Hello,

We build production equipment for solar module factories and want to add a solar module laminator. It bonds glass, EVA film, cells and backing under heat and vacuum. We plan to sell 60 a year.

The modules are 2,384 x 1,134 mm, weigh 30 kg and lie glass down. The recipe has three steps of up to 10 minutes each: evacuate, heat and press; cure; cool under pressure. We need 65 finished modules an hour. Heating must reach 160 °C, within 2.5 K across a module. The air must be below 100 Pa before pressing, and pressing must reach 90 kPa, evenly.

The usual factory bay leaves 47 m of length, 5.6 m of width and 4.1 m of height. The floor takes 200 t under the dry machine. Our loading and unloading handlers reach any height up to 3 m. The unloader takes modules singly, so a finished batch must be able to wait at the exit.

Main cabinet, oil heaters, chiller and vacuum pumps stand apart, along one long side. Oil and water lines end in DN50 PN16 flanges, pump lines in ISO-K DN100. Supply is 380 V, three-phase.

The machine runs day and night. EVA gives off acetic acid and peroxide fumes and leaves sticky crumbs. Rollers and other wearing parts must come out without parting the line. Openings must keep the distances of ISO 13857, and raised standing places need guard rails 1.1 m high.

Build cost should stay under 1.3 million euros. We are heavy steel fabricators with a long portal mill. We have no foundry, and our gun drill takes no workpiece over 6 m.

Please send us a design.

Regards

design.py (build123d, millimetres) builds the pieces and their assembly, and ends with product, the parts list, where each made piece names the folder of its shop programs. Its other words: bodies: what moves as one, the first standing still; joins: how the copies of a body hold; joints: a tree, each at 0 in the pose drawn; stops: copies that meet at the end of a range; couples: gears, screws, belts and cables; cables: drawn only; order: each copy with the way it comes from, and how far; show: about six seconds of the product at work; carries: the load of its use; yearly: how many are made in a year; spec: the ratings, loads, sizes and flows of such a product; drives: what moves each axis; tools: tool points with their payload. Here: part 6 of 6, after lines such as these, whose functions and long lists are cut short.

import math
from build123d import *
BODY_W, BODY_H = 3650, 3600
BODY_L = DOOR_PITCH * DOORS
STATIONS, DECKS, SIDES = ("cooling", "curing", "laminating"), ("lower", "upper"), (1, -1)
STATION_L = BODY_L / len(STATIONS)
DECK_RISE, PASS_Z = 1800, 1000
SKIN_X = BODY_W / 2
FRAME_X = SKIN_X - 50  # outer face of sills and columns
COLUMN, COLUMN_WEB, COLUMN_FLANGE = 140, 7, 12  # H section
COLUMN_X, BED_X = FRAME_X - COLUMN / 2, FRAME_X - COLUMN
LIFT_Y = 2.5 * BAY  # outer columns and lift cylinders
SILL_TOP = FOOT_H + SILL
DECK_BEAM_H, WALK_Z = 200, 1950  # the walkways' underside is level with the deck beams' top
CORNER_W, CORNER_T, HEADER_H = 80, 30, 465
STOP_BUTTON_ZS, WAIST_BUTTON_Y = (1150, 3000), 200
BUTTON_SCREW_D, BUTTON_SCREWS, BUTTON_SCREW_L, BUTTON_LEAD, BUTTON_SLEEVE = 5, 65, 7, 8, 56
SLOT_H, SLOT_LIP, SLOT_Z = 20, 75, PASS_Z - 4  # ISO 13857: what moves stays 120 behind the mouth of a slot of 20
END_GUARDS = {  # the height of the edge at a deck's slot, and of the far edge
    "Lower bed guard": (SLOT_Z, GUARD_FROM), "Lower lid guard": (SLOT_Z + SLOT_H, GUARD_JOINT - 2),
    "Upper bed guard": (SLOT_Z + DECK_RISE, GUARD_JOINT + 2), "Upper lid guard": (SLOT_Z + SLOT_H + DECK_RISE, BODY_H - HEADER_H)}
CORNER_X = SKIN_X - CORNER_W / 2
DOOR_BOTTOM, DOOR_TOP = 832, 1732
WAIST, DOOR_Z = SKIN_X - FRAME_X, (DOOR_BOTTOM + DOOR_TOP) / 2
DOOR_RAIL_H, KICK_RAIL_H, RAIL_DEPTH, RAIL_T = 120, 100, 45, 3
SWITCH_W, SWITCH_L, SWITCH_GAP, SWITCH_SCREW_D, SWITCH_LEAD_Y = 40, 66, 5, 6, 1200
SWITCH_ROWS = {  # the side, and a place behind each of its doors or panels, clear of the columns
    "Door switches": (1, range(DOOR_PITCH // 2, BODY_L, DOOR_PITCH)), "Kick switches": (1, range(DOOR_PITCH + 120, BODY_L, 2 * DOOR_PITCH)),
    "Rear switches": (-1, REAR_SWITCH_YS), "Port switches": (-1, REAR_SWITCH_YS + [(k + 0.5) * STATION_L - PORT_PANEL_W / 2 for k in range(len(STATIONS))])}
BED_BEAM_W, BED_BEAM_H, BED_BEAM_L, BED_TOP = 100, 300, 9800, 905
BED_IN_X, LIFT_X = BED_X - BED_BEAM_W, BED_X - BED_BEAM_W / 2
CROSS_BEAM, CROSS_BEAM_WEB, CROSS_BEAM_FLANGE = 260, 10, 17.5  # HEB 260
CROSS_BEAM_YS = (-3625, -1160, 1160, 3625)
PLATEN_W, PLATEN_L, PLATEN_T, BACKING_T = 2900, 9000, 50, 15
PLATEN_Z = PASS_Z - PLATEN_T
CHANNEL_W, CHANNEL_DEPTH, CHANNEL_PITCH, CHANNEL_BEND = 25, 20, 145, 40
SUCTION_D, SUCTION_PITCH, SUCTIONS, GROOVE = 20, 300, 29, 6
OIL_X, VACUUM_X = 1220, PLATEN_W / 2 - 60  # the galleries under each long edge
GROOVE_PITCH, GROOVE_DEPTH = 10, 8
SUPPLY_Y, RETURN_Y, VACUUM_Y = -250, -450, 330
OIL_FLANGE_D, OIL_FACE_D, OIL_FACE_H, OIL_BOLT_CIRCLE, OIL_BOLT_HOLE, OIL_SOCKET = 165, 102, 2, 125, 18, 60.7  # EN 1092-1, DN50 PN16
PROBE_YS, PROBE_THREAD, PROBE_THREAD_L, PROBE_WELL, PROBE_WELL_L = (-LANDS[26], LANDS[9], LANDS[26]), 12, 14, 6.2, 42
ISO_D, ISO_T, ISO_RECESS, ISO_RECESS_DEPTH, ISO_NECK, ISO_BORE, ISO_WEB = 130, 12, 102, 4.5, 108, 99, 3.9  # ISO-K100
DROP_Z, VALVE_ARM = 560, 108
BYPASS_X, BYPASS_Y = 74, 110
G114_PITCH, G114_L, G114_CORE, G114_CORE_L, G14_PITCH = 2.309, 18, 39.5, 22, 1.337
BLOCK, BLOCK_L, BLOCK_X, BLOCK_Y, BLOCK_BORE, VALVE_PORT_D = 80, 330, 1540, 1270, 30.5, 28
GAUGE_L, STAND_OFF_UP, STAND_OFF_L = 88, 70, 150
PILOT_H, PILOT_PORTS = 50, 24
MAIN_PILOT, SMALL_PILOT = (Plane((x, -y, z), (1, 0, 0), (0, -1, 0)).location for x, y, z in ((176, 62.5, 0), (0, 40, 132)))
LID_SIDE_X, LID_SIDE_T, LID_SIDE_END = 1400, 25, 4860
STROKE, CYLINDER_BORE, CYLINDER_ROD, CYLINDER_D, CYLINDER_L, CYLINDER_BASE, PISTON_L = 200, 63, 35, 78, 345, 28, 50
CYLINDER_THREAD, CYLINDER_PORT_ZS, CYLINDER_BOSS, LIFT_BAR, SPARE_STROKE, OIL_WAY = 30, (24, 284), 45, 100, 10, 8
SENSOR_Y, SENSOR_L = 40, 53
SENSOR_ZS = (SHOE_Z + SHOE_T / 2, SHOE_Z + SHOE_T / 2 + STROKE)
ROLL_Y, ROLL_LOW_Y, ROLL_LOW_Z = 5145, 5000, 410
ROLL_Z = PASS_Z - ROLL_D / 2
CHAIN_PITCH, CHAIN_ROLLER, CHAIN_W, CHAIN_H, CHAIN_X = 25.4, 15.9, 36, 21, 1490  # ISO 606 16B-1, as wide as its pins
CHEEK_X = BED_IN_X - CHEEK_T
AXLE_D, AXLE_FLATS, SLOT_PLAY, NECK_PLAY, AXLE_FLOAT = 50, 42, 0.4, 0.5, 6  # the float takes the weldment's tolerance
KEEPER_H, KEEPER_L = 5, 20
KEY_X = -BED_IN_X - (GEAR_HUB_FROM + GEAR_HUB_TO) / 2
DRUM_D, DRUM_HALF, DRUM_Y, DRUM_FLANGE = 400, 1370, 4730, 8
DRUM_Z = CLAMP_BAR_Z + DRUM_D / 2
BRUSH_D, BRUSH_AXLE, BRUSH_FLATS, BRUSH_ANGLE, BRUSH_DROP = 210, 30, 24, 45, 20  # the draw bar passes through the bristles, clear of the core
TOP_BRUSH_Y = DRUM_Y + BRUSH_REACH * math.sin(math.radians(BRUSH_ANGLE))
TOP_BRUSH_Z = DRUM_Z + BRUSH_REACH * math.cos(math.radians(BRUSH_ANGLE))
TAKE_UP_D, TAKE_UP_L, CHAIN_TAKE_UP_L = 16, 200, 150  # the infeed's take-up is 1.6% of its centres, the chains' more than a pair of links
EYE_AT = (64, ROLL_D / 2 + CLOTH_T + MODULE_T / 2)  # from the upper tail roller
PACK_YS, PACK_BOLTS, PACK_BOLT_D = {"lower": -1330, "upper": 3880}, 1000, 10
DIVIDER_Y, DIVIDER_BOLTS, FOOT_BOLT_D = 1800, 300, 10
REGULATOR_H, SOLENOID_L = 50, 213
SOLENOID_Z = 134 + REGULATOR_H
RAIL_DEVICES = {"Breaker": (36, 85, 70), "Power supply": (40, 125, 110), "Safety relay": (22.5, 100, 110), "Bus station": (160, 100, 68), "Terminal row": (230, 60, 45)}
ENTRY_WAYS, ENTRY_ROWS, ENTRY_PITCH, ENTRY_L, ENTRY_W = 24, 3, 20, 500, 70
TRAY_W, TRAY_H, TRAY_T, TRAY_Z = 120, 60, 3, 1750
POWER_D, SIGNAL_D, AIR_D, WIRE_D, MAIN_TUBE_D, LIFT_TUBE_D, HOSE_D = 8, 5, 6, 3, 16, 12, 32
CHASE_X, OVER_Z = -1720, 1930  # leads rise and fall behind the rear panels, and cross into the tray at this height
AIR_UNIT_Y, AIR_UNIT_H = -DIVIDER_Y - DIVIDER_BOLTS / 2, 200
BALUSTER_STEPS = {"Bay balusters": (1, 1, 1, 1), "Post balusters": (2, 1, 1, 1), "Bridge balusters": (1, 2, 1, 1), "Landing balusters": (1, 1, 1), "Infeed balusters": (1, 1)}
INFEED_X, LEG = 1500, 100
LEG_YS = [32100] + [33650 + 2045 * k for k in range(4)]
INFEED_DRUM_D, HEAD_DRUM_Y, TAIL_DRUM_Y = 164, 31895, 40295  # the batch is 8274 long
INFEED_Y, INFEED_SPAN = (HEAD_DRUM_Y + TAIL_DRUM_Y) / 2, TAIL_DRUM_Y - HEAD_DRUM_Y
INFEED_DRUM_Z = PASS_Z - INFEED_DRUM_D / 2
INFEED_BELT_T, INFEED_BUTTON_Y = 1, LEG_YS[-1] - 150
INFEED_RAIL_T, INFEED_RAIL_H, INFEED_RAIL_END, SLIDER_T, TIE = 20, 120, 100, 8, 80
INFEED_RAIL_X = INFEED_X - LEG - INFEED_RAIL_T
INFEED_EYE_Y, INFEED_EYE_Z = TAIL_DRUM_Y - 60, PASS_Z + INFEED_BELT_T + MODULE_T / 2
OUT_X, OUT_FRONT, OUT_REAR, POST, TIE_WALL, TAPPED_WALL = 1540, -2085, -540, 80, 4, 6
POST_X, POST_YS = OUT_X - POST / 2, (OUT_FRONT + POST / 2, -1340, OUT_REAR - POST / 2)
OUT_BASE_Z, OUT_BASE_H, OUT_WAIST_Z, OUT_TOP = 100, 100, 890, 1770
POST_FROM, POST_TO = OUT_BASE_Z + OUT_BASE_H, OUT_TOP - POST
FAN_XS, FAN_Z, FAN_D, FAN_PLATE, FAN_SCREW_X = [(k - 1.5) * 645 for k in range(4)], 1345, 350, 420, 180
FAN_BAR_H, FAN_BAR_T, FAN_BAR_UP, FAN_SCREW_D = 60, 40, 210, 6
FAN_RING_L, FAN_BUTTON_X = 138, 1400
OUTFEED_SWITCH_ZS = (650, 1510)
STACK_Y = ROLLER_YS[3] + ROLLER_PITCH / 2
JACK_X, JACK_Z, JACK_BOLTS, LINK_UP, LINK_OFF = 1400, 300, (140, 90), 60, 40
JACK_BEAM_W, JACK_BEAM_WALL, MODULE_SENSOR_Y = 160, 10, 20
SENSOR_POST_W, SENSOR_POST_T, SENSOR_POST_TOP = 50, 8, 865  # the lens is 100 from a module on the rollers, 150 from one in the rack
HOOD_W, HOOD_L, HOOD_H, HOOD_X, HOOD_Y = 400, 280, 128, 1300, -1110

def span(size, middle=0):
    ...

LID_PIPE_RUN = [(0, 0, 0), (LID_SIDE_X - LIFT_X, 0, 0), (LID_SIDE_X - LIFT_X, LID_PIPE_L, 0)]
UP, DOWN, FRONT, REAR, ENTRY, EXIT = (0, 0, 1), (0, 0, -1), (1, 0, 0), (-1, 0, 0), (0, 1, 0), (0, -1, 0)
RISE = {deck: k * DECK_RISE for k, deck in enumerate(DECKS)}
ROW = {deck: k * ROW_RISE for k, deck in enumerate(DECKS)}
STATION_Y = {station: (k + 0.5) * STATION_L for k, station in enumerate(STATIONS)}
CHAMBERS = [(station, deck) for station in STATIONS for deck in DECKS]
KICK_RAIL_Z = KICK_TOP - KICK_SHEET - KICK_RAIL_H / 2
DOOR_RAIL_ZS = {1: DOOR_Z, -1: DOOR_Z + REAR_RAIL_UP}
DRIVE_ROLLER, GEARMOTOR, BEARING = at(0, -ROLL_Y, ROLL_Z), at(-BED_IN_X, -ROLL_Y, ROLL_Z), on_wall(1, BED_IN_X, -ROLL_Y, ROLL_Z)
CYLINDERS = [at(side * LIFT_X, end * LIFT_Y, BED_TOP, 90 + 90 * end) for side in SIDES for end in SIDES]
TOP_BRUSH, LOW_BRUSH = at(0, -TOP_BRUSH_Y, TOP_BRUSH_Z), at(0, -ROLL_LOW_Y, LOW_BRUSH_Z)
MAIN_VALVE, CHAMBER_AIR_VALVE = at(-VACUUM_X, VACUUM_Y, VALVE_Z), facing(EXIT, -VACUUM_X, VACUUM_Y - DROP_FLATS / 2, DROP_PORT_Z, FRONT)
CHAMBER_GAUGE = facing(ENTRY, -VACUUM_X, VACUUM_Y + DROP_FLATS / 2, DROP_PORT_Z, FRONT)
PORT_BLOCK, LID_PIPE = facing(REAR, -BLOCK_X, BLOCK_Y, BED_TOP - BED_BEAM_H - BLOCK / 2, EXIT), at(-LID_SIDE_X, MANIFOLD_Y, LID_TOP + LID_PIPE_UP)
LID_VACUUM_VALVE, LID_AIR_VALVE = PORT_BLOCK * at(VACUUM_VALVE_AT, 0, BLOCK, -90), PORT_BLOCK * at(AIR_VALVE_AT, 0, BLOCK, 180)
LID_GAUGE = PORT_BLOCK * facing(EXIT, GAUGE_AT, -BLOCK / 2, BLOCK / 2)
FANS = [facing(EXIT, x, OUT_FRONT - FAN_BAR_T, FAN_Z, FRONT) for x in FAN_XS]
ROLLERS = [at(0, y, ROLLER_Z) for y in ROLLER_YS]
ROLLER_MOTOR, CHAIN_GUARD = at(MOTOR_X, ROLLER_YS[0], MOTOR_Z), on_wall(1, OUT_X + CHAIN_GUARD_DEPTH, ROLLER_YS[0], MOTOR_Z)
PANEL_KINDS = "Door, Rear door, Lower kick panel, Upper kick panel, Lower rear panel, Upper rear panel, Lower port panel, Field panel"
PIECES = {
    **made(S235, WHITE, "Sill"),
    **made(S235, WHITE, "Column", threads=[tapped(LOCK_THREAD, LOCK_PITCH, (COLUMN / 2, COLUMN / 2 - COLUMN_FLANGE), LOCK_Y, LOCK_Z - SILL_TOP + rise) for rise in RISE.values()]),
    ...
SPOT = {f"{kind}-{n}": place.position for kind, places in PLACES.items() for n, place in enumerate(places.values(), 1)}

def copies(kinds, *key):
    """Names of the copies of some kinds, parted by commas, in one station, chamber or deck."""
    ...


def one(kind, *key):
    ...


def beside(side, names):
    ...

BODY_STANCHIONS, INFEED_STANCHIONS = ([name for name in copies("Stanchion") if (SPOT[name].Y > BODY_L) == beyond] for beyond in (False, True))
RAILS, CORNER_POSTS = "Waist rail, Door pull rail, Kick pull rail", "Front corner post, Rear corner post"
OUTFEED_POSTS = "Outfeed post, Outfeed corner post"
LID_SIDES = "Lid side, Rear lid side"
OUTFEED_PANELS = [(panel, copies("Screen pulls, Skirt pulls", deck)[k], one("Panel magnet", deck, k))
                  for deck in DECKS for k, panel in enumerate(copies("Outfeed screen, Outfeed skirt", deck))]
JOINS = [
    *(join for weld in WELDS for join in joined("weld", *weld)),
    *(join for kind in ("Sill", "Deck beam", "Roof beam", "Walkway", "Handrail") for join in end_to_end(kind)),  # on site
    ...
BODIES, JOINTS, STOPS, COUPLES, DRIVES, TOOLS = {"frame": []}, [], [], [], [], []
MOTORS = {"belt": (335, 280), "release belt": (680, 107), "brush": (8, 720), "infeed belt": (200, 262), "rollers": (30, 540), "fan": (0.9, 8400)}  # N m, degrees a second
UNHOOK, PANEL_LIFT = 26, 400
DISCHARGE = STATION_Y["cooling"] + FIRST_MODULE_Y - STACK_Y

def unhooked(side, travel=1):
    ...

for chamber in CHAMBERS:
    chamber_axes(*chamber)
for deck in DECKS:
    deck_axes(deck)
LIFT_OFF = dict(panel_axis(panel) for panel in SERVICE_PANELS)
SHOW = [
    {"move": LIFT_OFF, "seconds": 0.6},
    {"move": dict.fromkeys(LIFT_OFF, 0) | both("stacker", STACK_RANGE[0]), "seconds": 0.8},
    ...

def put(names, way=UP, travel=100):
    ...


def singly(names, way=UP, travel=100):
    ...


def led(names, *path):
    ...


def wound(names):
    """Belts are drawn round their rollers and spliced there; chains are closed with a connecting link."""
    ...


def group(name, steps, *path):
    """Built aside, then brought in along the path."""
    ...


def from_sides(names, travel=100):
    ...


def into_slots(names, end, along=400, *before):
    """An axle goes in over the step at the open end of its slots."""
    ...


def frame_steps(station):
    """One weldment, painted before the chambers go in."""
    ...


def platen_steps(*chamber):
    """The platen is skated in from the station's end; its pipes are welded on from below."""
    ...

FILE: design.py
def belt_steps(*chamber):
    """Every roller goes in from the side, between the rails, as it does when it is changed in the finished line."""
    name = "{1} {0} ".format(*chamber)

    def own(kinds, *k):
        return copies(kinds, *chamber, *k)

    over_cheeks, sideways = (0, 0, 190 + (ROW[chamber[1]] - RISE[chamber[1]]) / 2), (-BODY_W, 0, 0)
    roller = [*put(own("Drive shaft")), *put(own("Drive sprocket", 0), FRONT, 300), *put(own("Drive tube"), REAR, BODY_W), *put(own("Drive sprocket", 1), REAR, 400),
              *put(own("Drive key")), *put(own("Bearing housing, Bearing insert"), FRONT), *put(own("Belt gearmotor, Belt gearmotor hub"), REAR, 300),
              *put(own("Shaft end screw"), REAR)]
    built, brought = group(name + "drive roller", roller, over_cheeks, sideways)
    motor_level = {"turn": {"at": list(SPOT[one("Drive shaft", *chamber)]), "axis": FRONT, "angle": -90}}
    to_gap = STATION_L / 2 - ROLL_LOW_Y
    return [built, brought | motor_level, *put(own("Bearing bolt"), FRONT, 60), *put(own("Gearmotor bolt"), REAR, 38),
            *led(own("Brush tray", 1), (0, 0, KEEPER_H + 1), (0, -to_gap, 0), (0, 0, 300), sideways),
            *led(own("Low brush axle, Low brush"), (0, 0, BRUSH_DROP), (0, -to_gap, 0), (0, 0, 200), sideways),
            *(step for k, end in ((0, -1), (2, 1)) for step in into_slots(own("Idler axle, Idler roller", k), end, to_gap - AXLE_D, sideways)),
            *led(own("Idler axle, Idler roller", 1), over_cheeks, sideways), *put(own("Entry eye"), REAR), *put(own("Chain take-up"), ENTRY, CHAIN_TAKE_UP_L + 30),
            *put(own("Draw bar"), ENTRY), *wound(own("Transport belt, Transport chain, Rear transport chain"))]


def lid_steps(*chamber):
    name = "{1} {0} ".format(*chamber)

    def own(kinds, *k):
        return copies(kinds, *chamber, *k)

    clamp_frame = put(own("Clamp side bar", 0)) + put(own("Clamp end bar"), REAR) + put(own("Clamp side bar", 1), REAR) + put(own("Chamber seal"), DOWN)
    return [*put(own("Lid plate")), *put(own("Lid manifold, Lid rib")), *put(own(LID_SIDES), UP, 300), *put(own("Lift beam")), *put(own("Lid pipe"), REAR),
            *put(own("Lid seal"), DOWN), *put(own("Diaphragm"), DOWN), *group(name + "clamp frame", clamp_frame, (0, 0, -100)),
            *put(own("Clamp screw"), UP, 60), *put(own("Lid insulation"), UP, 300),
            *into_slots(own("Release motor axle, Release motor drum"), -1), *into_slots(own("Release idler axle, Release idler drum"), 1),
            *put(own("Belt tensioner"), ENTRY, 200), *wound(own("Release belt")), *put(own("Brush tray", 0), FRONT, BODY_W)]


def chamber_steps(*chamber):
    def own(kinds, *k):
        return copies(kinds, *chamber, *k)

    under_bed = (300, 0, 0), (0, 0, -450)
    return [*put(own("Centering ring"), DOWN), *led(own("Main vacuum valve"), (0, 0, -30), (100, 0, 0), (0, 0, -200)),
            *(step for end, claws in zip(SIDES, own("Claw clamps")) for step in led([claws], (0, 0, -ISO_T - 2), (0, end * 150, 0))),
            *led(own("Chamber air valve"), (0, -30, 0), *under_bed), *led(own("Vacuum gauge"), (0, 20, 0), *under_bed),
            *(step for k in range(len(CYLINDERS)) for step in put(own("Cylinder barrel, Cylinder rod", k))),
            *put(own("Flow divider")), *belt_steps(*chamber), *led(own("Solar module"), (0, 0, 20), (0, -DISCHARGE, 0)),
            *group("{1} {0} lid".format(*chamber), lid_steps(*chamber), (0, 0, 280), (0, STATION_L, 0)), *put(own("Top brush axle, Top brush"), UP, 200),
            *(step for side in SIDES for step in led(beside(side, own("Guide shoe")), (0, 0, 100), (-side * 50, 0, 0))),
            *put(own("Lid vacuum valve, Lid air valve"), REAR, 300), *put(own("Lid gauge"), DOWN, 60),
            *led(own("Lid sensor"), (-30, 0, 0), (0, -100, 0)), *from_sides(own("Lock screw"), 200)]


def station_steps(station):
    return [*frame_steps(station), *(step for steps in (platen_steps, chamber_steps) for deck in DECKS for step in steps(station, deck)),
            *put(copies("Air unit", station)), *put(copies("Machine foot", station), DOWN)]


def field_box_steps(station):
    """Fitted out and wired once the stations stand in line."""
    return [*led(copies("Cable entry", station), (0, 0, 20), (-200, 0, 0)), *put(copies("Supply socket", station), ENTRY),
            *put(copies(", ".join(RAIL_DEVICES), station), REAR, 20),
            *group(f"{station} box cover", put(copies("Field box cover", station)) + put(copies("Earth stud", station, 1), FRONT), (-100, 0, 0)),
            *put(copies("Cover screw", station, 0), ENTRY), *put(copies("Cover screw", station, 1), EXIT)]


def infeed_steps():
    def side_frame(label, side):
        sill, legs, rails = (beside(side, copies(kind)) for kind in ("Infeed sill", "Infeed leg", "Infeed rail"))
        return group(f"infeed {label} frame", put(sill) + put(legs) + put(rails, (-side, 0, 0)), (side * 400, 0, 0))

    steps = [*side_frame("rear", -1), *put(copies("Infeed tie, Slider bearer"), FRONT), *side_frame("front", 1), *put(copies("Infeed deck beam"), FRONT),
             *led(copies("Slider bed"), (0, 0, 20), (0, INFEED_SPAN, 0)), *put(copies("Infeed foot"), DOWN)]
    for deck in DECKS:
        steps += led(copies("Infeed motor axle, Infeed motor drum", deck), (0, 0, 200), (0, -400, 0)) + into_slots(copies("Infeed idler axle, Infeed idler drum", deck), 1)
        steps += put(copies("Take-up screw", deck), ENTRY, 200) + wound(copies("Infeed belt", deck)) + put(copies("Entry eye", deck), REAR)
    return steps


def outfeed_frame_steps(deck):
    def side_frame(label, side):
        sill, posts = (beside(side, copies(kind, deck)) for kind in ("Outfeed sill", OUTFEED_POSTS))
        return group(f"{deck} outfeed {label} frame", put(sill) + put(posts), (side * 400, 0, 0))

    return [*side_frame("rear", -1), *put(copies("Outfeed tie", deck), FRONT), *side_frame("front", 1), *put(copies("Jack beam", deck)), *put(copies("Sensor post", deck), ENTRY),
            *put(copies("Motor plate", deck), FRONT), *put(copies("Roller rail", deck), REAR), *put(copies("Fan bar, Sensor cover", deck), EXIT),
            *put(copies("Motor guard") * (deck == "upper"), EXIT)]


def outfeed_steps(deck):
    def own(kinds, *k):
        return copies(kinds, deck, *k)

    rack = put(own("Stacker yoke", 0)) + put(own("Stacker comb"), DOWN) + put(own("Stacker yoke", 1))
    return [*outfeed_frame_steps(deck), *put(own("Jack, Motor jack, Jack link shaft, Jack screw, Jack nut"), UP, OUT_TOP),
            *led(own("Jack bolt"), (0, 0, 25), (0, -40, 0)), *group(f"{deck} rack", rack, (0, 0, 1000)), *put(own("Fork liner"), UP, 400), *put(own("Liner screw")),
            *put(own("Outfeed head rail")), *put(own("Outfeed head tie, Screw tie"), UP, 200), *put(own("Fan strut"), EXIT),
            *put(own("Screw bush")), *put(own("Screw hood")), *led(own("Module sensor"), (0, 0, 20), (0, 700, 0)), *from_sides(own("Outfeed switches"))]


def outfeed_drive_steps(deck):
    def own(kinds, *k):
        return copies(kinds, deck, *k)

    return [*(step for k in range(len(ROLLERS)) for step in put(own("Roller axle, Roller tube, Roller rings", k), FRONT, BODY_W)),
            *put(own("Roller gearmotor, Roller gearmotor shaft"), REAR), *put(own("Motor bolt"), FRONT),
            *group(f"{deck} chain rail", put(own("Chain rail")) + put(own("Chain guard rim"), DOWN) + put(own("Chain guard"), DOWN), (200, 0, 0)),
            *put(own("Rail bolt"), FRONT), *from_sides(own("Axle screw")), *wound(own("Line chain, Motor chain")),
            *(step for k in range(len(FANS)) for step in put(own("Fan housing, Fan rotor", k), EXIT, 200)), *put(own("Fan screw"), EXIT)]


def outfeed_panel_steps():
    steps = []
    for panel, pulls, magnet in OUTFEED_PANELS:
        side = math.copysign(1, SPOT[panel].X)
        fitted = put([panel]) + put([pulls], (side, 0, 0)) + put([magnet], (-side, 0, 0))
        steps += group(panel.lower() + " with pulls", fitted, (side * 200, 0, 0))
    return steps


def walkway_steps():
    ladders = copies("Ladder side")
    return [*from_sides(BODY_STANCHIONS + copies("Landing bracket"), 200), *singly(copies("Walkway"), UP, 1200),
            *led(copies("Landing"), (0, 0, 10), (0, -2 * SLOT_LIP, 0), (0, 0, 1200)),
            *group("infeed walkway on its stanchions", put(copies("Infeed walkway")) + put(INFEED_STANCHIONS, DOWN, 1200), (1200, 0, 0)),
            *put(copies("Step guard, " + ", ".join(BALUSTER_STEPS)), UP, 1200),
            *singly(copies("Handrail, Infeed handrail")), *put(ladders[:4], EXIT, 700), *put(ladders[4:], ENTRY, 700),
            *put(copies("Outfeed rung"), EXIT, 700), *put(copies("Infeed rung"), ENTRY, 700)]


def guard_steps(end, way):
    return [*singly(copies(", ".join(END_GUARDS), end), way), *put(copies("Guard screw", end), way), *put(copies("Guard panes", end), way)]


def button_steps():
    buttons = copies("Stop button")
    at_exit, at_entry = [name for name in buttons if SPOT[name].Y < 0], buttons[2:4]
    return [*put(at_exit, EXIT), *put(at_entry, ENTRY), *from_sides([name for name in buttons if name not in at_exit + at_entry])]


def panel_steps(deck):
    panels = [name for name in copies(PANEL_KINDS) if (SPOT[name].Z > WALK_Z) == (deck == "upper")]
    return [step for side in SIDES for step in led(beside(side, panels), unhooked(side, UNHOOK), (side * 300, 0, 0))]


ORDER = [
    *(step for station in STATIONS for step in group(f"{station} station", station_steps(station), (0, 400, 0))),
    *(step for station in STATIONS for step in field_box_steps(station)),
    *put(copies("Power pack"), FRONT, 600), *put(copies("Pack bolt")),
    *(step for k, way in enumerate((EXIT, ENTRY)) for kinds in (CORNER_POSTS, "End header") for step in put(copies(kinds, k), way)),
    *put(copies("Cord grip"), FRONT), *guard_steps(0, EXIT), *guard_steps(1, ENTRY), *put(copies("Outlet frame"), EXIT),
    *group("infeed", infeed_steps(), (0, 400, 0)),
    *group("outfeed", [*outfeed_steps("lower"), *put(copies("Outfeed foot"), DOWN), *put(copies("Stacking foot")), *group("upper outfeed", outfeed_steps("upper"), (0, 0, 200)),
                       *outfeed_drive_steps("lower"), *outfeed_drive_steps("upper"), *outfeed_panel_steps()], (0, -400, 0)),
    *from_sides(copies(", ".join(SWITCH_ROWS))), *walkway_steps(), *button_steps(), *panel_steps("lower"), *panel_steps("upper"),
]


# ======== Cables, tubes and hoses
BED_BOTTOM, CROSS_BOTTOM = BED_TOP - BED_BEAM_H, BED_TOP - CROSS_BEAM
UNDER_Z, LID_LOOP = BED_BOTTOM - 70, 2 * STROKE
DIVIDER_VALVE_Z = BED_TOP + 128


def way(start, axes, *values):
    """The corners of a run that goes to each value along its axis in turn."""
    corners = list(start) if isinstance(start, list) else [Vector(start)]
    for axis, value in zip(axes, values, strict=True):
        corner = Vector([value if name == axis else old for name, old in zip("xyz", corners[-1])])
        if corner != corners[-1]:
            corners.append(corner)
    return corners


def bends(corners, widest, body="frame"):
    """Each corner is rounded as widely as its legs leave room for."""
    legs = [end - start for start, end in zip(corners, corners[1:])]
    room = [leg.length / (1 if k in (0, len(legs) - 1) else 2) for k, leg in enumerate(legs)]
    points = [(corners[0], legs[0])]
    for k, corner in enumerate(corners[1:-1]):
        radius = min(widest, room[k], room[k + 1])
        points += [(corner - legs[k].normalized() * radius, legs[k]), (corner + legs[k + 1].normalized() * radius, legs[k + 1])]
    points.append((corners[-1], legs[-1]))
    return [[body, list(point), list(heading.normalized())] for k, (point, heading) in enumerate(points) if not k or point != points[k - 1][0]]


def laid(corners, d, finish, on_lid=(), lid=None):
    """What starts on a lid leaves it by an upright loop, which narrows as the lid rises."""
    widest = d * (3.5 if "steel" in finish else 10)
    return {"d": d, "finish": finish, "through": (bends(on_lid, widest, lid) if on_lid else []) + bends(corners, widest)}


def in_chamber(corners, station, deck):
    return [corner + (0, STATION_Y[station], RISE[deck]) for corner in corners]


def on_deck(corners, deck):
    return [corner + (0, 0, RISE[deck]) for corner in corners]


def across(corners, d, aside=200):
    """Clipped under the nearest cross beam, then under the rear bed beam into the chase."""
    beam = min(CROSS_BEAM_YS, key=lambda y: abs(y - corners[-1].Y))
    return way(corners, "yzxzyx", beam, CROSS_BOTTOM - d / 2, -PLATEN_W / 2, UNDER_Z, beam + math.copysign(1, beam) * aside, CHASE_X)


def pilot_runs(k):
    """From each valve's plug (0) or air fitting (1) to the chase."""
    main, chamber_air, lid_vacuum, lid_air = ((valve * pilot * Pos(span(PILOT_PORTS)[k], 0, PILOT_H)).position for valve, pilot in (
        (MAIN_VALVE, MAIN_PILOT), (CHAMBER_AIR_VALVE, SMALL_PILOT), (LID_VACUUM_VALVE, SMALL_PILOT), (LID_AIR_VALVE, SMALL_PILOT)))
    return [(way(lid_air, "zy", lid_air.Z + 60 - 15 * k, BLOCK_Y + 70 - 15 * k), None), (way(lid_vacuum, "y", lid_vacuum.Y + 40 + 15 * k), None),
            (way(main, "yx", 150 - 10 * k, CHASE_X - 25), None), (way(chamber_air, "zx", UNDER_Z - 10 * k, CHASE_X + 15 - 10 * k), None)]


def power_runs(station, deck):
    """Those that start on the lid give the y at which they drop."""
    drum, brush = (-LID_SIDE_X - LID_SIDE_T - 10, -DRUM_Y, DRUM_Z), (-LID_SIDE_X - 35, -TOP_BRUSH_Y, TOP_BRUSH_Z)
    runs = {
        "Release motor axle": (way(drum, "xy", CHASE_X, 200 - DRUM_Y), 50 - DRUM_Y),
        "Top brush axle": (way(brush, "xzxy", -BED_X, DRUM_Z, CHASE_X - 20, 200 - DRUM_Y), -DRUM_Y),
        "Belt gearmotor": (way(GEARMOTOR.position + (KEY_X + BED_IN_X - 45, 212, -243), "xy", CHASE_X - 32, -DRUM_Y - 60), None),
        "Low brush axle": (way(LOW_BRUSH.position - (CHEEK_X + 35, 0, 0), "xy", CHASE_X, -DRUM_Y - 30), None),
    }
    return [run for kind, run in runs.items() if copies(kind, station, deck)]


def signal_runs(station, deck):
    tip = (CHAMBER_GAUGE * Pos(STAND_OFF_L + GAUGE_L, 0, STAND_OFF_UP)).position
    gauge = way(tip, "xzxyx", tip.X + 50, BED_BOTTOM - 30, -CHAIN_X, VACUUM_Y + 330, CHASE_X - 30)
    lid_gauge = way((LID_GAUGE * Pos(Z=GAUGE_L)).position, "zyx", LID_GAUGE.position.Z - GAUGE_L - 40, BLOCK_Y + 30, CHASE_X - 30)
    probes = [across(way((0, y, PLATEN_Z - 60), "z", UNDER_Z), SIGNAL_D) for y in PROBE_YS]
    solenoid = across(way((LIFT_X, DIVIDER_Y + SOLENOID_L / 2, BED_TOP + SOLENOID_Z), "yxzx", DIVIDER_Y + 170, COLUMN_X, UNDER_Z, PLATEN_W / 2), SIGNAL_D, aside=210)
    sensors = [way((-BED_X - COLUMN_FLANGE - SENSOR_L, -LIFT_Y - SENSOR_Y, z), "xy", CHASE_X - 20, -LIFT_Y - 150 - 15 * k) for k, z in enumerate(SENSOR_ZS)]
    eye = way((-BED_IN_X - SENSOR_L, ROLL_Y + EYE_AT[0], ROLL_Z + EYE_AT[1]), "xy", CHASE_X + 30, BED_BEAM_L / 2)
    return pilot_runs(0) + [(run, None) for run in (gauge, lid_gauge, *probes, solenoid, *sensors, eye)]


def chamber_leads(runs, station):
    """Fixed corners, corners on the lid and the lid's name of each lead; the lids' come first, for the widest bends."""
    leads = []
    for deck in DECKS:
        for corners, drop_y in runs(station, deck):
            fixed, carried = (corners, []) if drop_y is None else (way(corners[-1] + (0, 0, LID_LOOP), "y", drop_y), corners)
            leads.append((in_chamber(fixed, station, deck), in_chamber(carried, station, deck), f"{deck} {station} lid"))
    return sorted(leads, key=lambda lead: not lead[1])


def from_skin(side, x, y, z, station, deck):
    """A lead from a rail behind the panels to the chase."""
    start, toward = (side * x, y, z + ROW[deck] - RISE[deck]), min(CROSS_BEAM_YS, key=lambda beam: abs(beam - y))
    corners = across(way(start, "xyzx", COLUMN_X + 30, toward - 200, UNDER_Z, PLATEN_W / 2), SIGNAL_D, aside=220) if side > 0 else way(start, "x", CHASE_X - 10)
    return in_chamber(corners, station, deck)


def outfeed_leads(deck):
    def to_body(corners, k):
        return way(on_deck(corners, deck), "xyzxy", 10 + 12 * k + POST - OUT_X, OUT_REAR + 10 + 20 * row, OVER_Z, CHASE_X + 10 * k - 15, 600 + 20 * row)

    row, low = DECKS.index(deck), POST_FROM - POWER_D / 2
    fans = way((FAN_XS[0], OUT_FRONT + 2 * POWER_D, FAN_Z + FAN_D / 2 + 2), "z", POST_TO - POST)
    sensor = way((0, STACK_Y + MODULE_SENSOR_Y, SENSOR_POST_TOP - 15), "zxyzy",
                 SENSOR_POST_TOP - 70, -SENSOR_POST_W / 2 - SIGNAL_D, STACK_Y + JACK_BEAM_W / 2 + SIGNAL_D, low, STACK_Y + 50)
    jack = way((JACK_X - 45, STACK_Y + 215, JACK_Z + 165), "xzy", JACK_X - 130, low, STACK_Y + 20)
    rollers = way(ROLLER_MOTOR.position + (-90, 138, -194), "zy", low, STACK_Y - 20)
    guards = [way((side * (OUT_X + 9), POST_YS[1] + SWITCH_L / 2, OUTFEED_SWITCH_ZS[0] - 10), "yxzy", POST_YS[1] + 70, side * (JACK_X - 130), low, STACK_Y - 50) for side in SIDES]
    button = way((FAN_BUTTON_X, OUT_FRONT - FAN_BAR_T + BUTTON_SLEEVE, FAN_Z - FAN_BAR_UP), "yz", OUT_FRONT + 50, POST_TO - POST)
    return [to_body(fans, 0), to_body(rollers, 2), to_body(jack, 3)], [to_body(sensor, 1)], [to_body(run, k) for k, run in enumerate((*guards, button), 4)]

def infeed_leads(deck):
    """Along the rear rail to the first leg, and by that to the cord grip."""
    def to_body(corners, k):
        lane = 3 * DECKS.index(deck) + k
        return way(on_deck(corners, deck), "yxzxy", LEG_YS[0] - LEG / 2 - 3 * POWER_D, 10 + 10 * lane - INFEED_X, OVER_Z, CHASE_X + 10 * lane - 15, BODY_L - 450 - 20 * lane)

    outside, under = -INFEED_RAIL_X - INFEED_RAIL_T, INFEED_DRUM_Z - INFEED_RAIL_H / 2 - 20
    drum = way((outside - 10, HEAD_DRUM_Y, INFEED_DRUM_Z), "x", -INFEED_X - 40)
    eye = way((outside - SENSOR_L, INFEED_EYE_Y, INFEED_EYE_Z), "xzx", -INFEED_X, under, outside + 12)
    button = way((-outside - BUTTON_SLEEVE, INFEED_BUTTON_Y, INFEED_DRUM_Z), "xyxzx", INFEED_RAIL_X - 80, LEG_YS[-1] - (TIE + SIGNAL_D) / 2, 20 - INFEED_RAIL_X, under, outside + 4)
    return [[to_body(run, k)] for k, run in enumerate((drum, eye, button))]


def other_leads(station, deck):
    """Power, signal and safety leads from the skin, and from the outfeed, the power pack or the infeed."""
    end = {"cooling": -1, "laminating": 1}.get(station)
    buttons = [from_skin(side, SKIN_X - BUTTON_SLEEVE, side * WAIST_BUTTON_Y, DOOR_BOTTOM - WAIST / 2, station, deck) for side in SIDES]
    if not end:
        pack = across(way((COLUMN_X - 115, PACK_YS[deck] + 255, SILL_TOP + 295), "x", PLATEN_W / 2), POWER_D, aside=-220)  # clear of the field box
        return [in_chamber(pack, station, "lower")], [], buttons
    post_y = (1 + end) * BODY_L / 2
    buttons.append(way((-CORNER_X, post_y + (CORNER_T - BUTTON_SLEEVE) * end, STOP_BUTTON_ZS[DECKS.index(deck)]), "yx", post_y - 60 * end, CHASE_X - 20))
    if end > 0:
        power, signal, safety = infeed_leads(deck)
        return power, signal, buttons + safety
    rows = [from_skin(side, FRAME_X - RAIL_T, SWITCH_LEAD_Y - STATION_Y[station], z, station, deck) for side in SIDES for z in (KICK_RAIL_Z, DOOR_RAIL_ZS[side])]
    power, signal, safety = outfeed_leads(deck)
    return power, signal, buttons + rows + safety


def terminal(kind, station, along, end, out=20):
    """A clamp in the top (end 1) or bottom (-1) of a device on a field box's rail."""
    width, height, _ = RAIL_DEVICES[kind]
    return SPOT[one(kind, station)] + (-out, along * (width / 2 - 5), end * height / 2)


def station_cables(station):
    """Each lead has its own lane in the tray and its own way through the cable entry."""
    cables, entry, ends = [], SPOT[one("Cable entry", station)], [other_leads(station, deck) for deck in DECKS]
    layers = (("Terminal row", POWER_D, "black rubber", 0, 0, chamber_leads(power_runs, station)),
              ("Bus station", SIGNAL_D, "grey plastic", 18, POWER_D, chamber_leads(signal_runs, station)),
              ("Safety relay", SIGNAL_D, "yellow plastic", 48, POWER_D + 2 * SIGNAL_D, []))
    for layer, (device, d, finish, first_way, floor, leads) in enumerate(layers):
        leads += [(corners,) for deck_leads in ends for corners in deck_leads[layer]]
        for n, (corners, *carried) in enumerate(leads):
            along, row = divmod(first_way + n, ENTRY_ROWS)
            hole = entry + (((ENTRY_ROWS - 1) / 2 - row) * ENTRY_PITCH, (along - (ENTRY_WAYS - 1) / 2) * ENTRY_PITCH, -10)
            tier, lane = divmod(n, int((TRAY_W - 2 * TRAY_T) / (d + 0.5)))
            lane_x, lane_z = TRAY_W - TRAY_T - BED_X - (lane + 0.6) * (d + 0.5), TRAY_Z + TRAY_T + floor + (tier + 0.5) * d
            cable = laid(way(corners, "zxzyzxz", OVER_Z, lane_x, lane_z, hole.Y, OVER_Z, hole.X, hole.Z), d, finish, *carried)
            cable["through"].append(["frame", list(terminal(device, station, 2 * n / (len(leads) - 1) - 1, 1, 15 + 10 * (n % 2))), DOWN])
            cables.append(cable)
    return cables


def box_wires(station):
    """From the socket to breaker, terminals, bus station, relay and earth stud; from there to the supply and the cover; from the breaker to the supply, and on to its loads."""
    def bridge(start, end, reach, finish):
        return laid(way(start, "zyz", start.Z + reach, end.Y, end.Z), WIRE_D, finish)

    socket = SPOT[one("Supply socket", station)] - (0, 20, 0)
    lug, cover_lug = (SPOT[name] + (-4.5 * side, 0, 22) for side, name in zip(SIDES, copies("Earth stud", station)))
    out = SPOT[one("DIN rail", station)].X - socket.X
    fed = [(terminal("Breaker", station, along, -1, out), WIRE_D) for along in (1, 0)]
    fed += [(terminal(kind, station, -1, -1, min(out, 28)), d) for kind, d in (("Safety relay", SIGNAL_D), ("Bus station", SIGNAL_D), ("Terminal row", 2 * POWER_D))]
    fed.append((terminal("Terminal row", station, 1, -1, min(out, 28)), POWER_D))  # the cores of encoders and limit switches
    wires = []
    for k, (end, d) in enumerate(fed):
        start = socket + (0, 0, 50 - 16 * k)
        wire = laid(way(start, "yz", end.Y, start.Z + 3 * d + 10), d, "black rubber")
        wires.append(wire | {"through": wire["through"] + [["frame", list(end), UP]]})
    wires.append(laid(way(socket - (0, 0, 45), "yxzyz", socket.Y - 40, lug.X, lug.Z + 40, lug.Y, lug.Z), WIRE_D, "green plastic"))
    case = terminal("Power supply", station, -1, -1, 20)
    wires.append(laid(way(case, "zxyz", lug.Z + 60, lug.X, lug.Y, lug.Z), WIRE_D, "green plastic"))
    wires.append(laid(way(cover_lug, "zyxz", lug.Z + 80, lug.Y, lug.X, lug.Z), WIRE_D, "green plastic"))
    for k, (mains, low) in enumerate((("brown plastic", "red plastic"), ("blue plastic", "blue plastic"))):
        wires.append(bridge(terminal("Power supply", station, k, 1, 20 + 8 * k), terminal("Breaker", station, k, 1, 20 + 8 * k), 25, mains))
        wires += [bridge(terminal("Power supply", station, n, -1, 8 + 8 * k), terminal(kind, station, 1, -1, 8 + 8 * k), -20 - 8 * n, low)
                  for n, kind in enumerate(("Safety relay", "Bus station"))]
    return wires


def air_tubes():
    tubes, manifold = [], SPOT[one("Air unit")] + (0, 0, AIR_UNIT_H)
    for layer, station in enumerate(STATIONS):
        for n, (corners, *carried) in enumerate(chamber_leads(lambda *_: pilot_runs(1), station)):
            port = manifold + ((len(tubes) % 4 - 1.5) * 12, (len(tubes) // 4 - 2.5) * 9, 0)
            lane_x, lane_z = TRAY_W - BED_X - 8 * (n + 1), TRAY_Z + TRAY_H / 2 + layer * AIR_D
            tubes.append(laid(way(corners, "zxzyzxzxz", OVER_Z, lane_x, lane_z, port.Y, OVER_Z, port.X - COLUMN, port.Z + 80, port.X, port.Z), AIR_D, "blue plastic", *carried))
    return tubes


def hydraulic_tubes(station, deck):
    """Pressure and return between the deck's pack and the lid's valve; from the divider to both ends of each cylinder."""
    runs = []
    for k, (end, z) in enumerate((end, BED_TOP + z) for end in SIDES for z in CYLINDER_PORT_ZS):
        port_y, near_y, row = end * (LIFT_Y - CYLINDER_BOSS + 12), end * (LIFT_Y - 200 - 30 * (k % 2)), k % 2
        front = Vector(LIFT_X, DIVIDER_Y + 125 * end, BED_TOP + CYLINDER_PORT_ZS[0] + 40 * row)
        runs.append(way(front, "yzy", near_y, z, port_y) if row else way(front, "y", port_y))
        runs.append(way((LIFT_X + 42, DIVIDER_Y + (1.5 - k) * 60, BED_TOP + 60), "xzxyxzxy",
                        COLUMN_X - 20, BED_BOTTOM - LIFT_TUBE_D / 2, LIFT_X - 25 * row, near_y, 15 - COLUMN_X, z, -LIFT_X, port_y))
    tubes = [laid(in_chamber(run, station, deck), LIFT_TUBE_D, "zinc steel") for run in runs]
    n, pack = STATIONS.index(station), SPOT[one("Power pack", deck)]
    for k, port in enumerate(((10, 35 + 25 * n, 280), (10, 25 * n - 300, 330))):
        lane_z = TRAY_Z - 100 + 20 * (2 * CHAMBERS.index((station, deck)) + k)
        run = way(pack + port, "zxyxzx", lane_z, BED_X - 25, STATION_Y[station] + DIVIDER_Y + 15 - 30 * k, COLUMN_X + 10, DIVIDER_VALVE_Z + RISE[deck], LIFT_X + 23)
        tubes.append(laid(run, MAIN_TUBE_D, "zinc steel"))
    return tubes


def lid_hoses(station, deck):
    """From the main valve's bypass to the lid's vacuum valve; from the port block, round the bed beam in a wide bow, to the lid's pipe."""
    def hose(bodies, points, headings):
        return {"d": HOSE_D, "finish": "grey rubber", "through": [[body, list(point), heading] for body, point, heading in zip(bodies, in_chamber(points, station, deck), headings)]}

    bypass = [MAIN_VALVE.position + (-BYPASS_X, BYPASS_Y, 0), (LID_VACUUM_VALVE * Pos(0, 55, 50)).position]
    start, end = (PORT_BLOCK * Pos(G114_L, 0, BLOCK / 2)).position, LID_PIPE.position + LID_PIPE_RUN[-1]
    radius, bow_y = (end.Z - start.Z) / 2, BLOCK_Y + 450
    bow = [start, Vector(-COLUMN_X, bow_y, start.Z), Vector(-COLUMN_X, bow_y + radius, start.Z + radius), Vector(-COLUMN_X, bow_y, end.Z), end]
    return [hose(["frame"] * 2, bypass, (ENTRY, ENTRY)), hose(["frame"] * 2 + [f"{deck} {station} lid"] * 3, bow, (ENTRY, ENTRY, UP, EXIT, EXIT))]


def fan_links(deck):
    top = FAN_Z + FAN_D / 2 + 2
    return [laid(on_deck(way((x, OUT_FRONT + POWER_D * (1 + k % 2), top), "zxz", FAN_Z + FAN_BAR_UP + 20, to, top), deck), POWER_D, "black rubber")
            for k, (x, to) in enumerate(zip(FAN_XS, FAN_XS[1:]))]


def switch_links(deck):
    """From each skirt's switch to its screen's."""
    return [laid(on_deck(way((side * (OUT_X + 9), POST_YS[1] + SWITCH_L / 2, OUTFEED_SWITCH_ZS[0] + 10), "yxzxy", POST_YS[1] + 110, side * POST_X, OUTFEED_SWITCH_ZS[1],
                             side * (OUT_X + 9), POST_YS[1] + SWITCH_L / 2), deck), SIGNAL_D, "yellow plastic") for side in SIDES]


CABLES = [
    *(cable for station in STATIONS for cable in station_cables(station) + box_wires(station)),
    *(cable for deck in DECKS for cable in fan_links(deck) + switch_links(deck)),
    *air_tubes(),
    *(tube for chamber in CHAMBERS for tube in hydraulic_tubes(*chamber) + lid_hoses(*chamber)),
]


# ======== Ratings
def flows(station, deck):
    """Oil or water from flange to flange, and air from the far edge groove to the pump port."""
    supply, back = (SPOT[flange] + (5, 0, 0) for flange in copies("Oil flange", station, deck))
    groove, port = in_chamber([Vector(VACUUM_X + GROOVE_PITCH / 2, 0, PASS_Z - GROOVE / 2), MAIN_VALVE.position + (10 - VALVE_ARM, 0, 0)], station, deck)
    medium = {"of": "water", "bar": 3} if station == "cooling" else {"of": "mineral oil", "bar": 4}
    return [medium | {"in": list(supply), "out": list(back), "bore": CHANNEL_DEPTH}, {"of": "air", "bar": 1, "in": list(groove), "out": list(port), "bore": GROOVE - 1}]


SPEC = {
    "size": [None, None, OUT_TOP + HOOD_H + DECK_RISE],
    "grams": 178e6,
    "mates": [*([flange, "ISO-F100 flange"] for flange in copies("Vacuum flange")),
              *([valve, "ISO-K100 flange", list(SPOT[valve] - (VALVE_ARM, 0, 0)), REAR] for valve in copies("Main vacuum valve")),  # the pump ports
              *([flange, f"PCD {OIL_BOLT_CIRCLE}"] for flange in copies("Oil flange", *CHAMBERS[-1]))],
    # With both sides of the diaphragm pumped out, the air presses platen and lid together with 2.5 MN, all of it through the clamp frame.
    # The platen's ribs then bear 75 MPa and it bows 0.9 under a module; as the diaphragm presses, load and bow go back to nothing.
    "vacuum": copies("Hot platen, Cold platen, Lid plate, Lid manifold, Vacuum drop"), "mbar": 0.3, "range_c": [20, 180], "bar": 4,
    "wetted": copies("Hot platen, Cold platen, Platen backing, Supply pipe, Return pipe, Oil flange"),
    "meets": ["acetic acid", "peroxide fumes"], "hot": dict.fromkeys(copies("Hot platen"), 180),
    "volts": 380, "watts": 45000, "rpm": MOTORS["fan"][1] / 6,
    "flows": [flow for chamber in (CHAMBERS[0], CHAMBERS[-1]) for flow in flows(*chamber)],
    "loads": [{"in": one("Hot platen", *CHAMBERS[-1]), "bar": 4}, {"joint": "lower cooling belt", "newton_metres": MOTORS["belt"][0]}],
}

product = {
    "name": "Double-deck three-chamber solar module laminator",
    "yearly": 60,
    "pieces": PIECES,
    "bodies": BODIES,
    "joins": JOINS,
    "joints": JOINTS,
    "stops": STOPS,
    "couples": COUPLES,
    "drives": DRIVES,
    "tools": TOOLS,
    "carries": [{"on": [one("Walkway", 0)], "newtons": 3000}, {"on": [one("Landing", 0)], "newtons": 1500}, {"on": [one("Outfeed rung", 2)], "newtons": 1500}],
    "order": ORDER,
    "show": SHOW,
    # The main cabinet, with isolator, inverters and contactors, stands apart, as do the vacuum pumps, oil heaters and chiller.
    # Supplies of each station, through the socket of its field box:
    #   380 V, three phases, from one inverter or contactor a motor, 16 A at most, to the terminal row; earth to the stud.
    #   230 V, 1.2 A, through the breaker to the power supply, which gives 24 V, 10 A, to bus station and safety relay.
    #   The fieldbus, to the bus station; the stop circuit, from the safety relay back to the cabinet's contactors.
    #   The cooling station needs most: 34 of the 46 power poles (motors 24, brakes 4, fans 4, 230 V 2) and 44 of the 64 signal poles
    #   (four encoders 32, limit switches 6, bus 2, stop circuit 4); of the terminal row, 32 of 48 power ways and 38 of 40 small ones.
    # Black cables, from the terminal row, with the cores of encoders and limit switches: belt gearmotor 5 A; release drum 3.5 A;
    #   brushes 0.4 A; power packs 15 A (curing station); infeed drums 2.7 A (laminating station); roller gearmotors 1.1 A,
    #   jack motors with their brakes 3.6 A, and each deck's four fans, looped through, 230 V 2.5 A (cooling station).
    # Grey cables, from the bus station: outputs to a chamber's three valve pilots, 0.1 A, its lift valve, 1.3 A, and the lid air valve,
    #   which ramps and holds the laminating pressure on the lid gauge; inputs from two gauges, three probes, two lid sensors and
    #   the entry eye, from the eyes that step the infeed belts, and from the sensors that see each module come into the outfeed's racks.
    # Yellow cables, from each station's safety relay: the stop buttons on both sides of both decks, on the corner posts, infeed and outfeed;
    #   the chains of guard switches, one behind every door and panel that lifts off, 3 A in all (cooling station).
    #   Any of them drops the contactors of all motors and both power packs; counterbalance valves and brakes then hold lids and racks.
    # Blue tubes: pilot air, 6 bar. Steel tubes: oil, 100 bar. Grey hoses: vacuum for the rooms above the diaphragms.
    "cables": CABLES,
    "spec": SPEC,
}
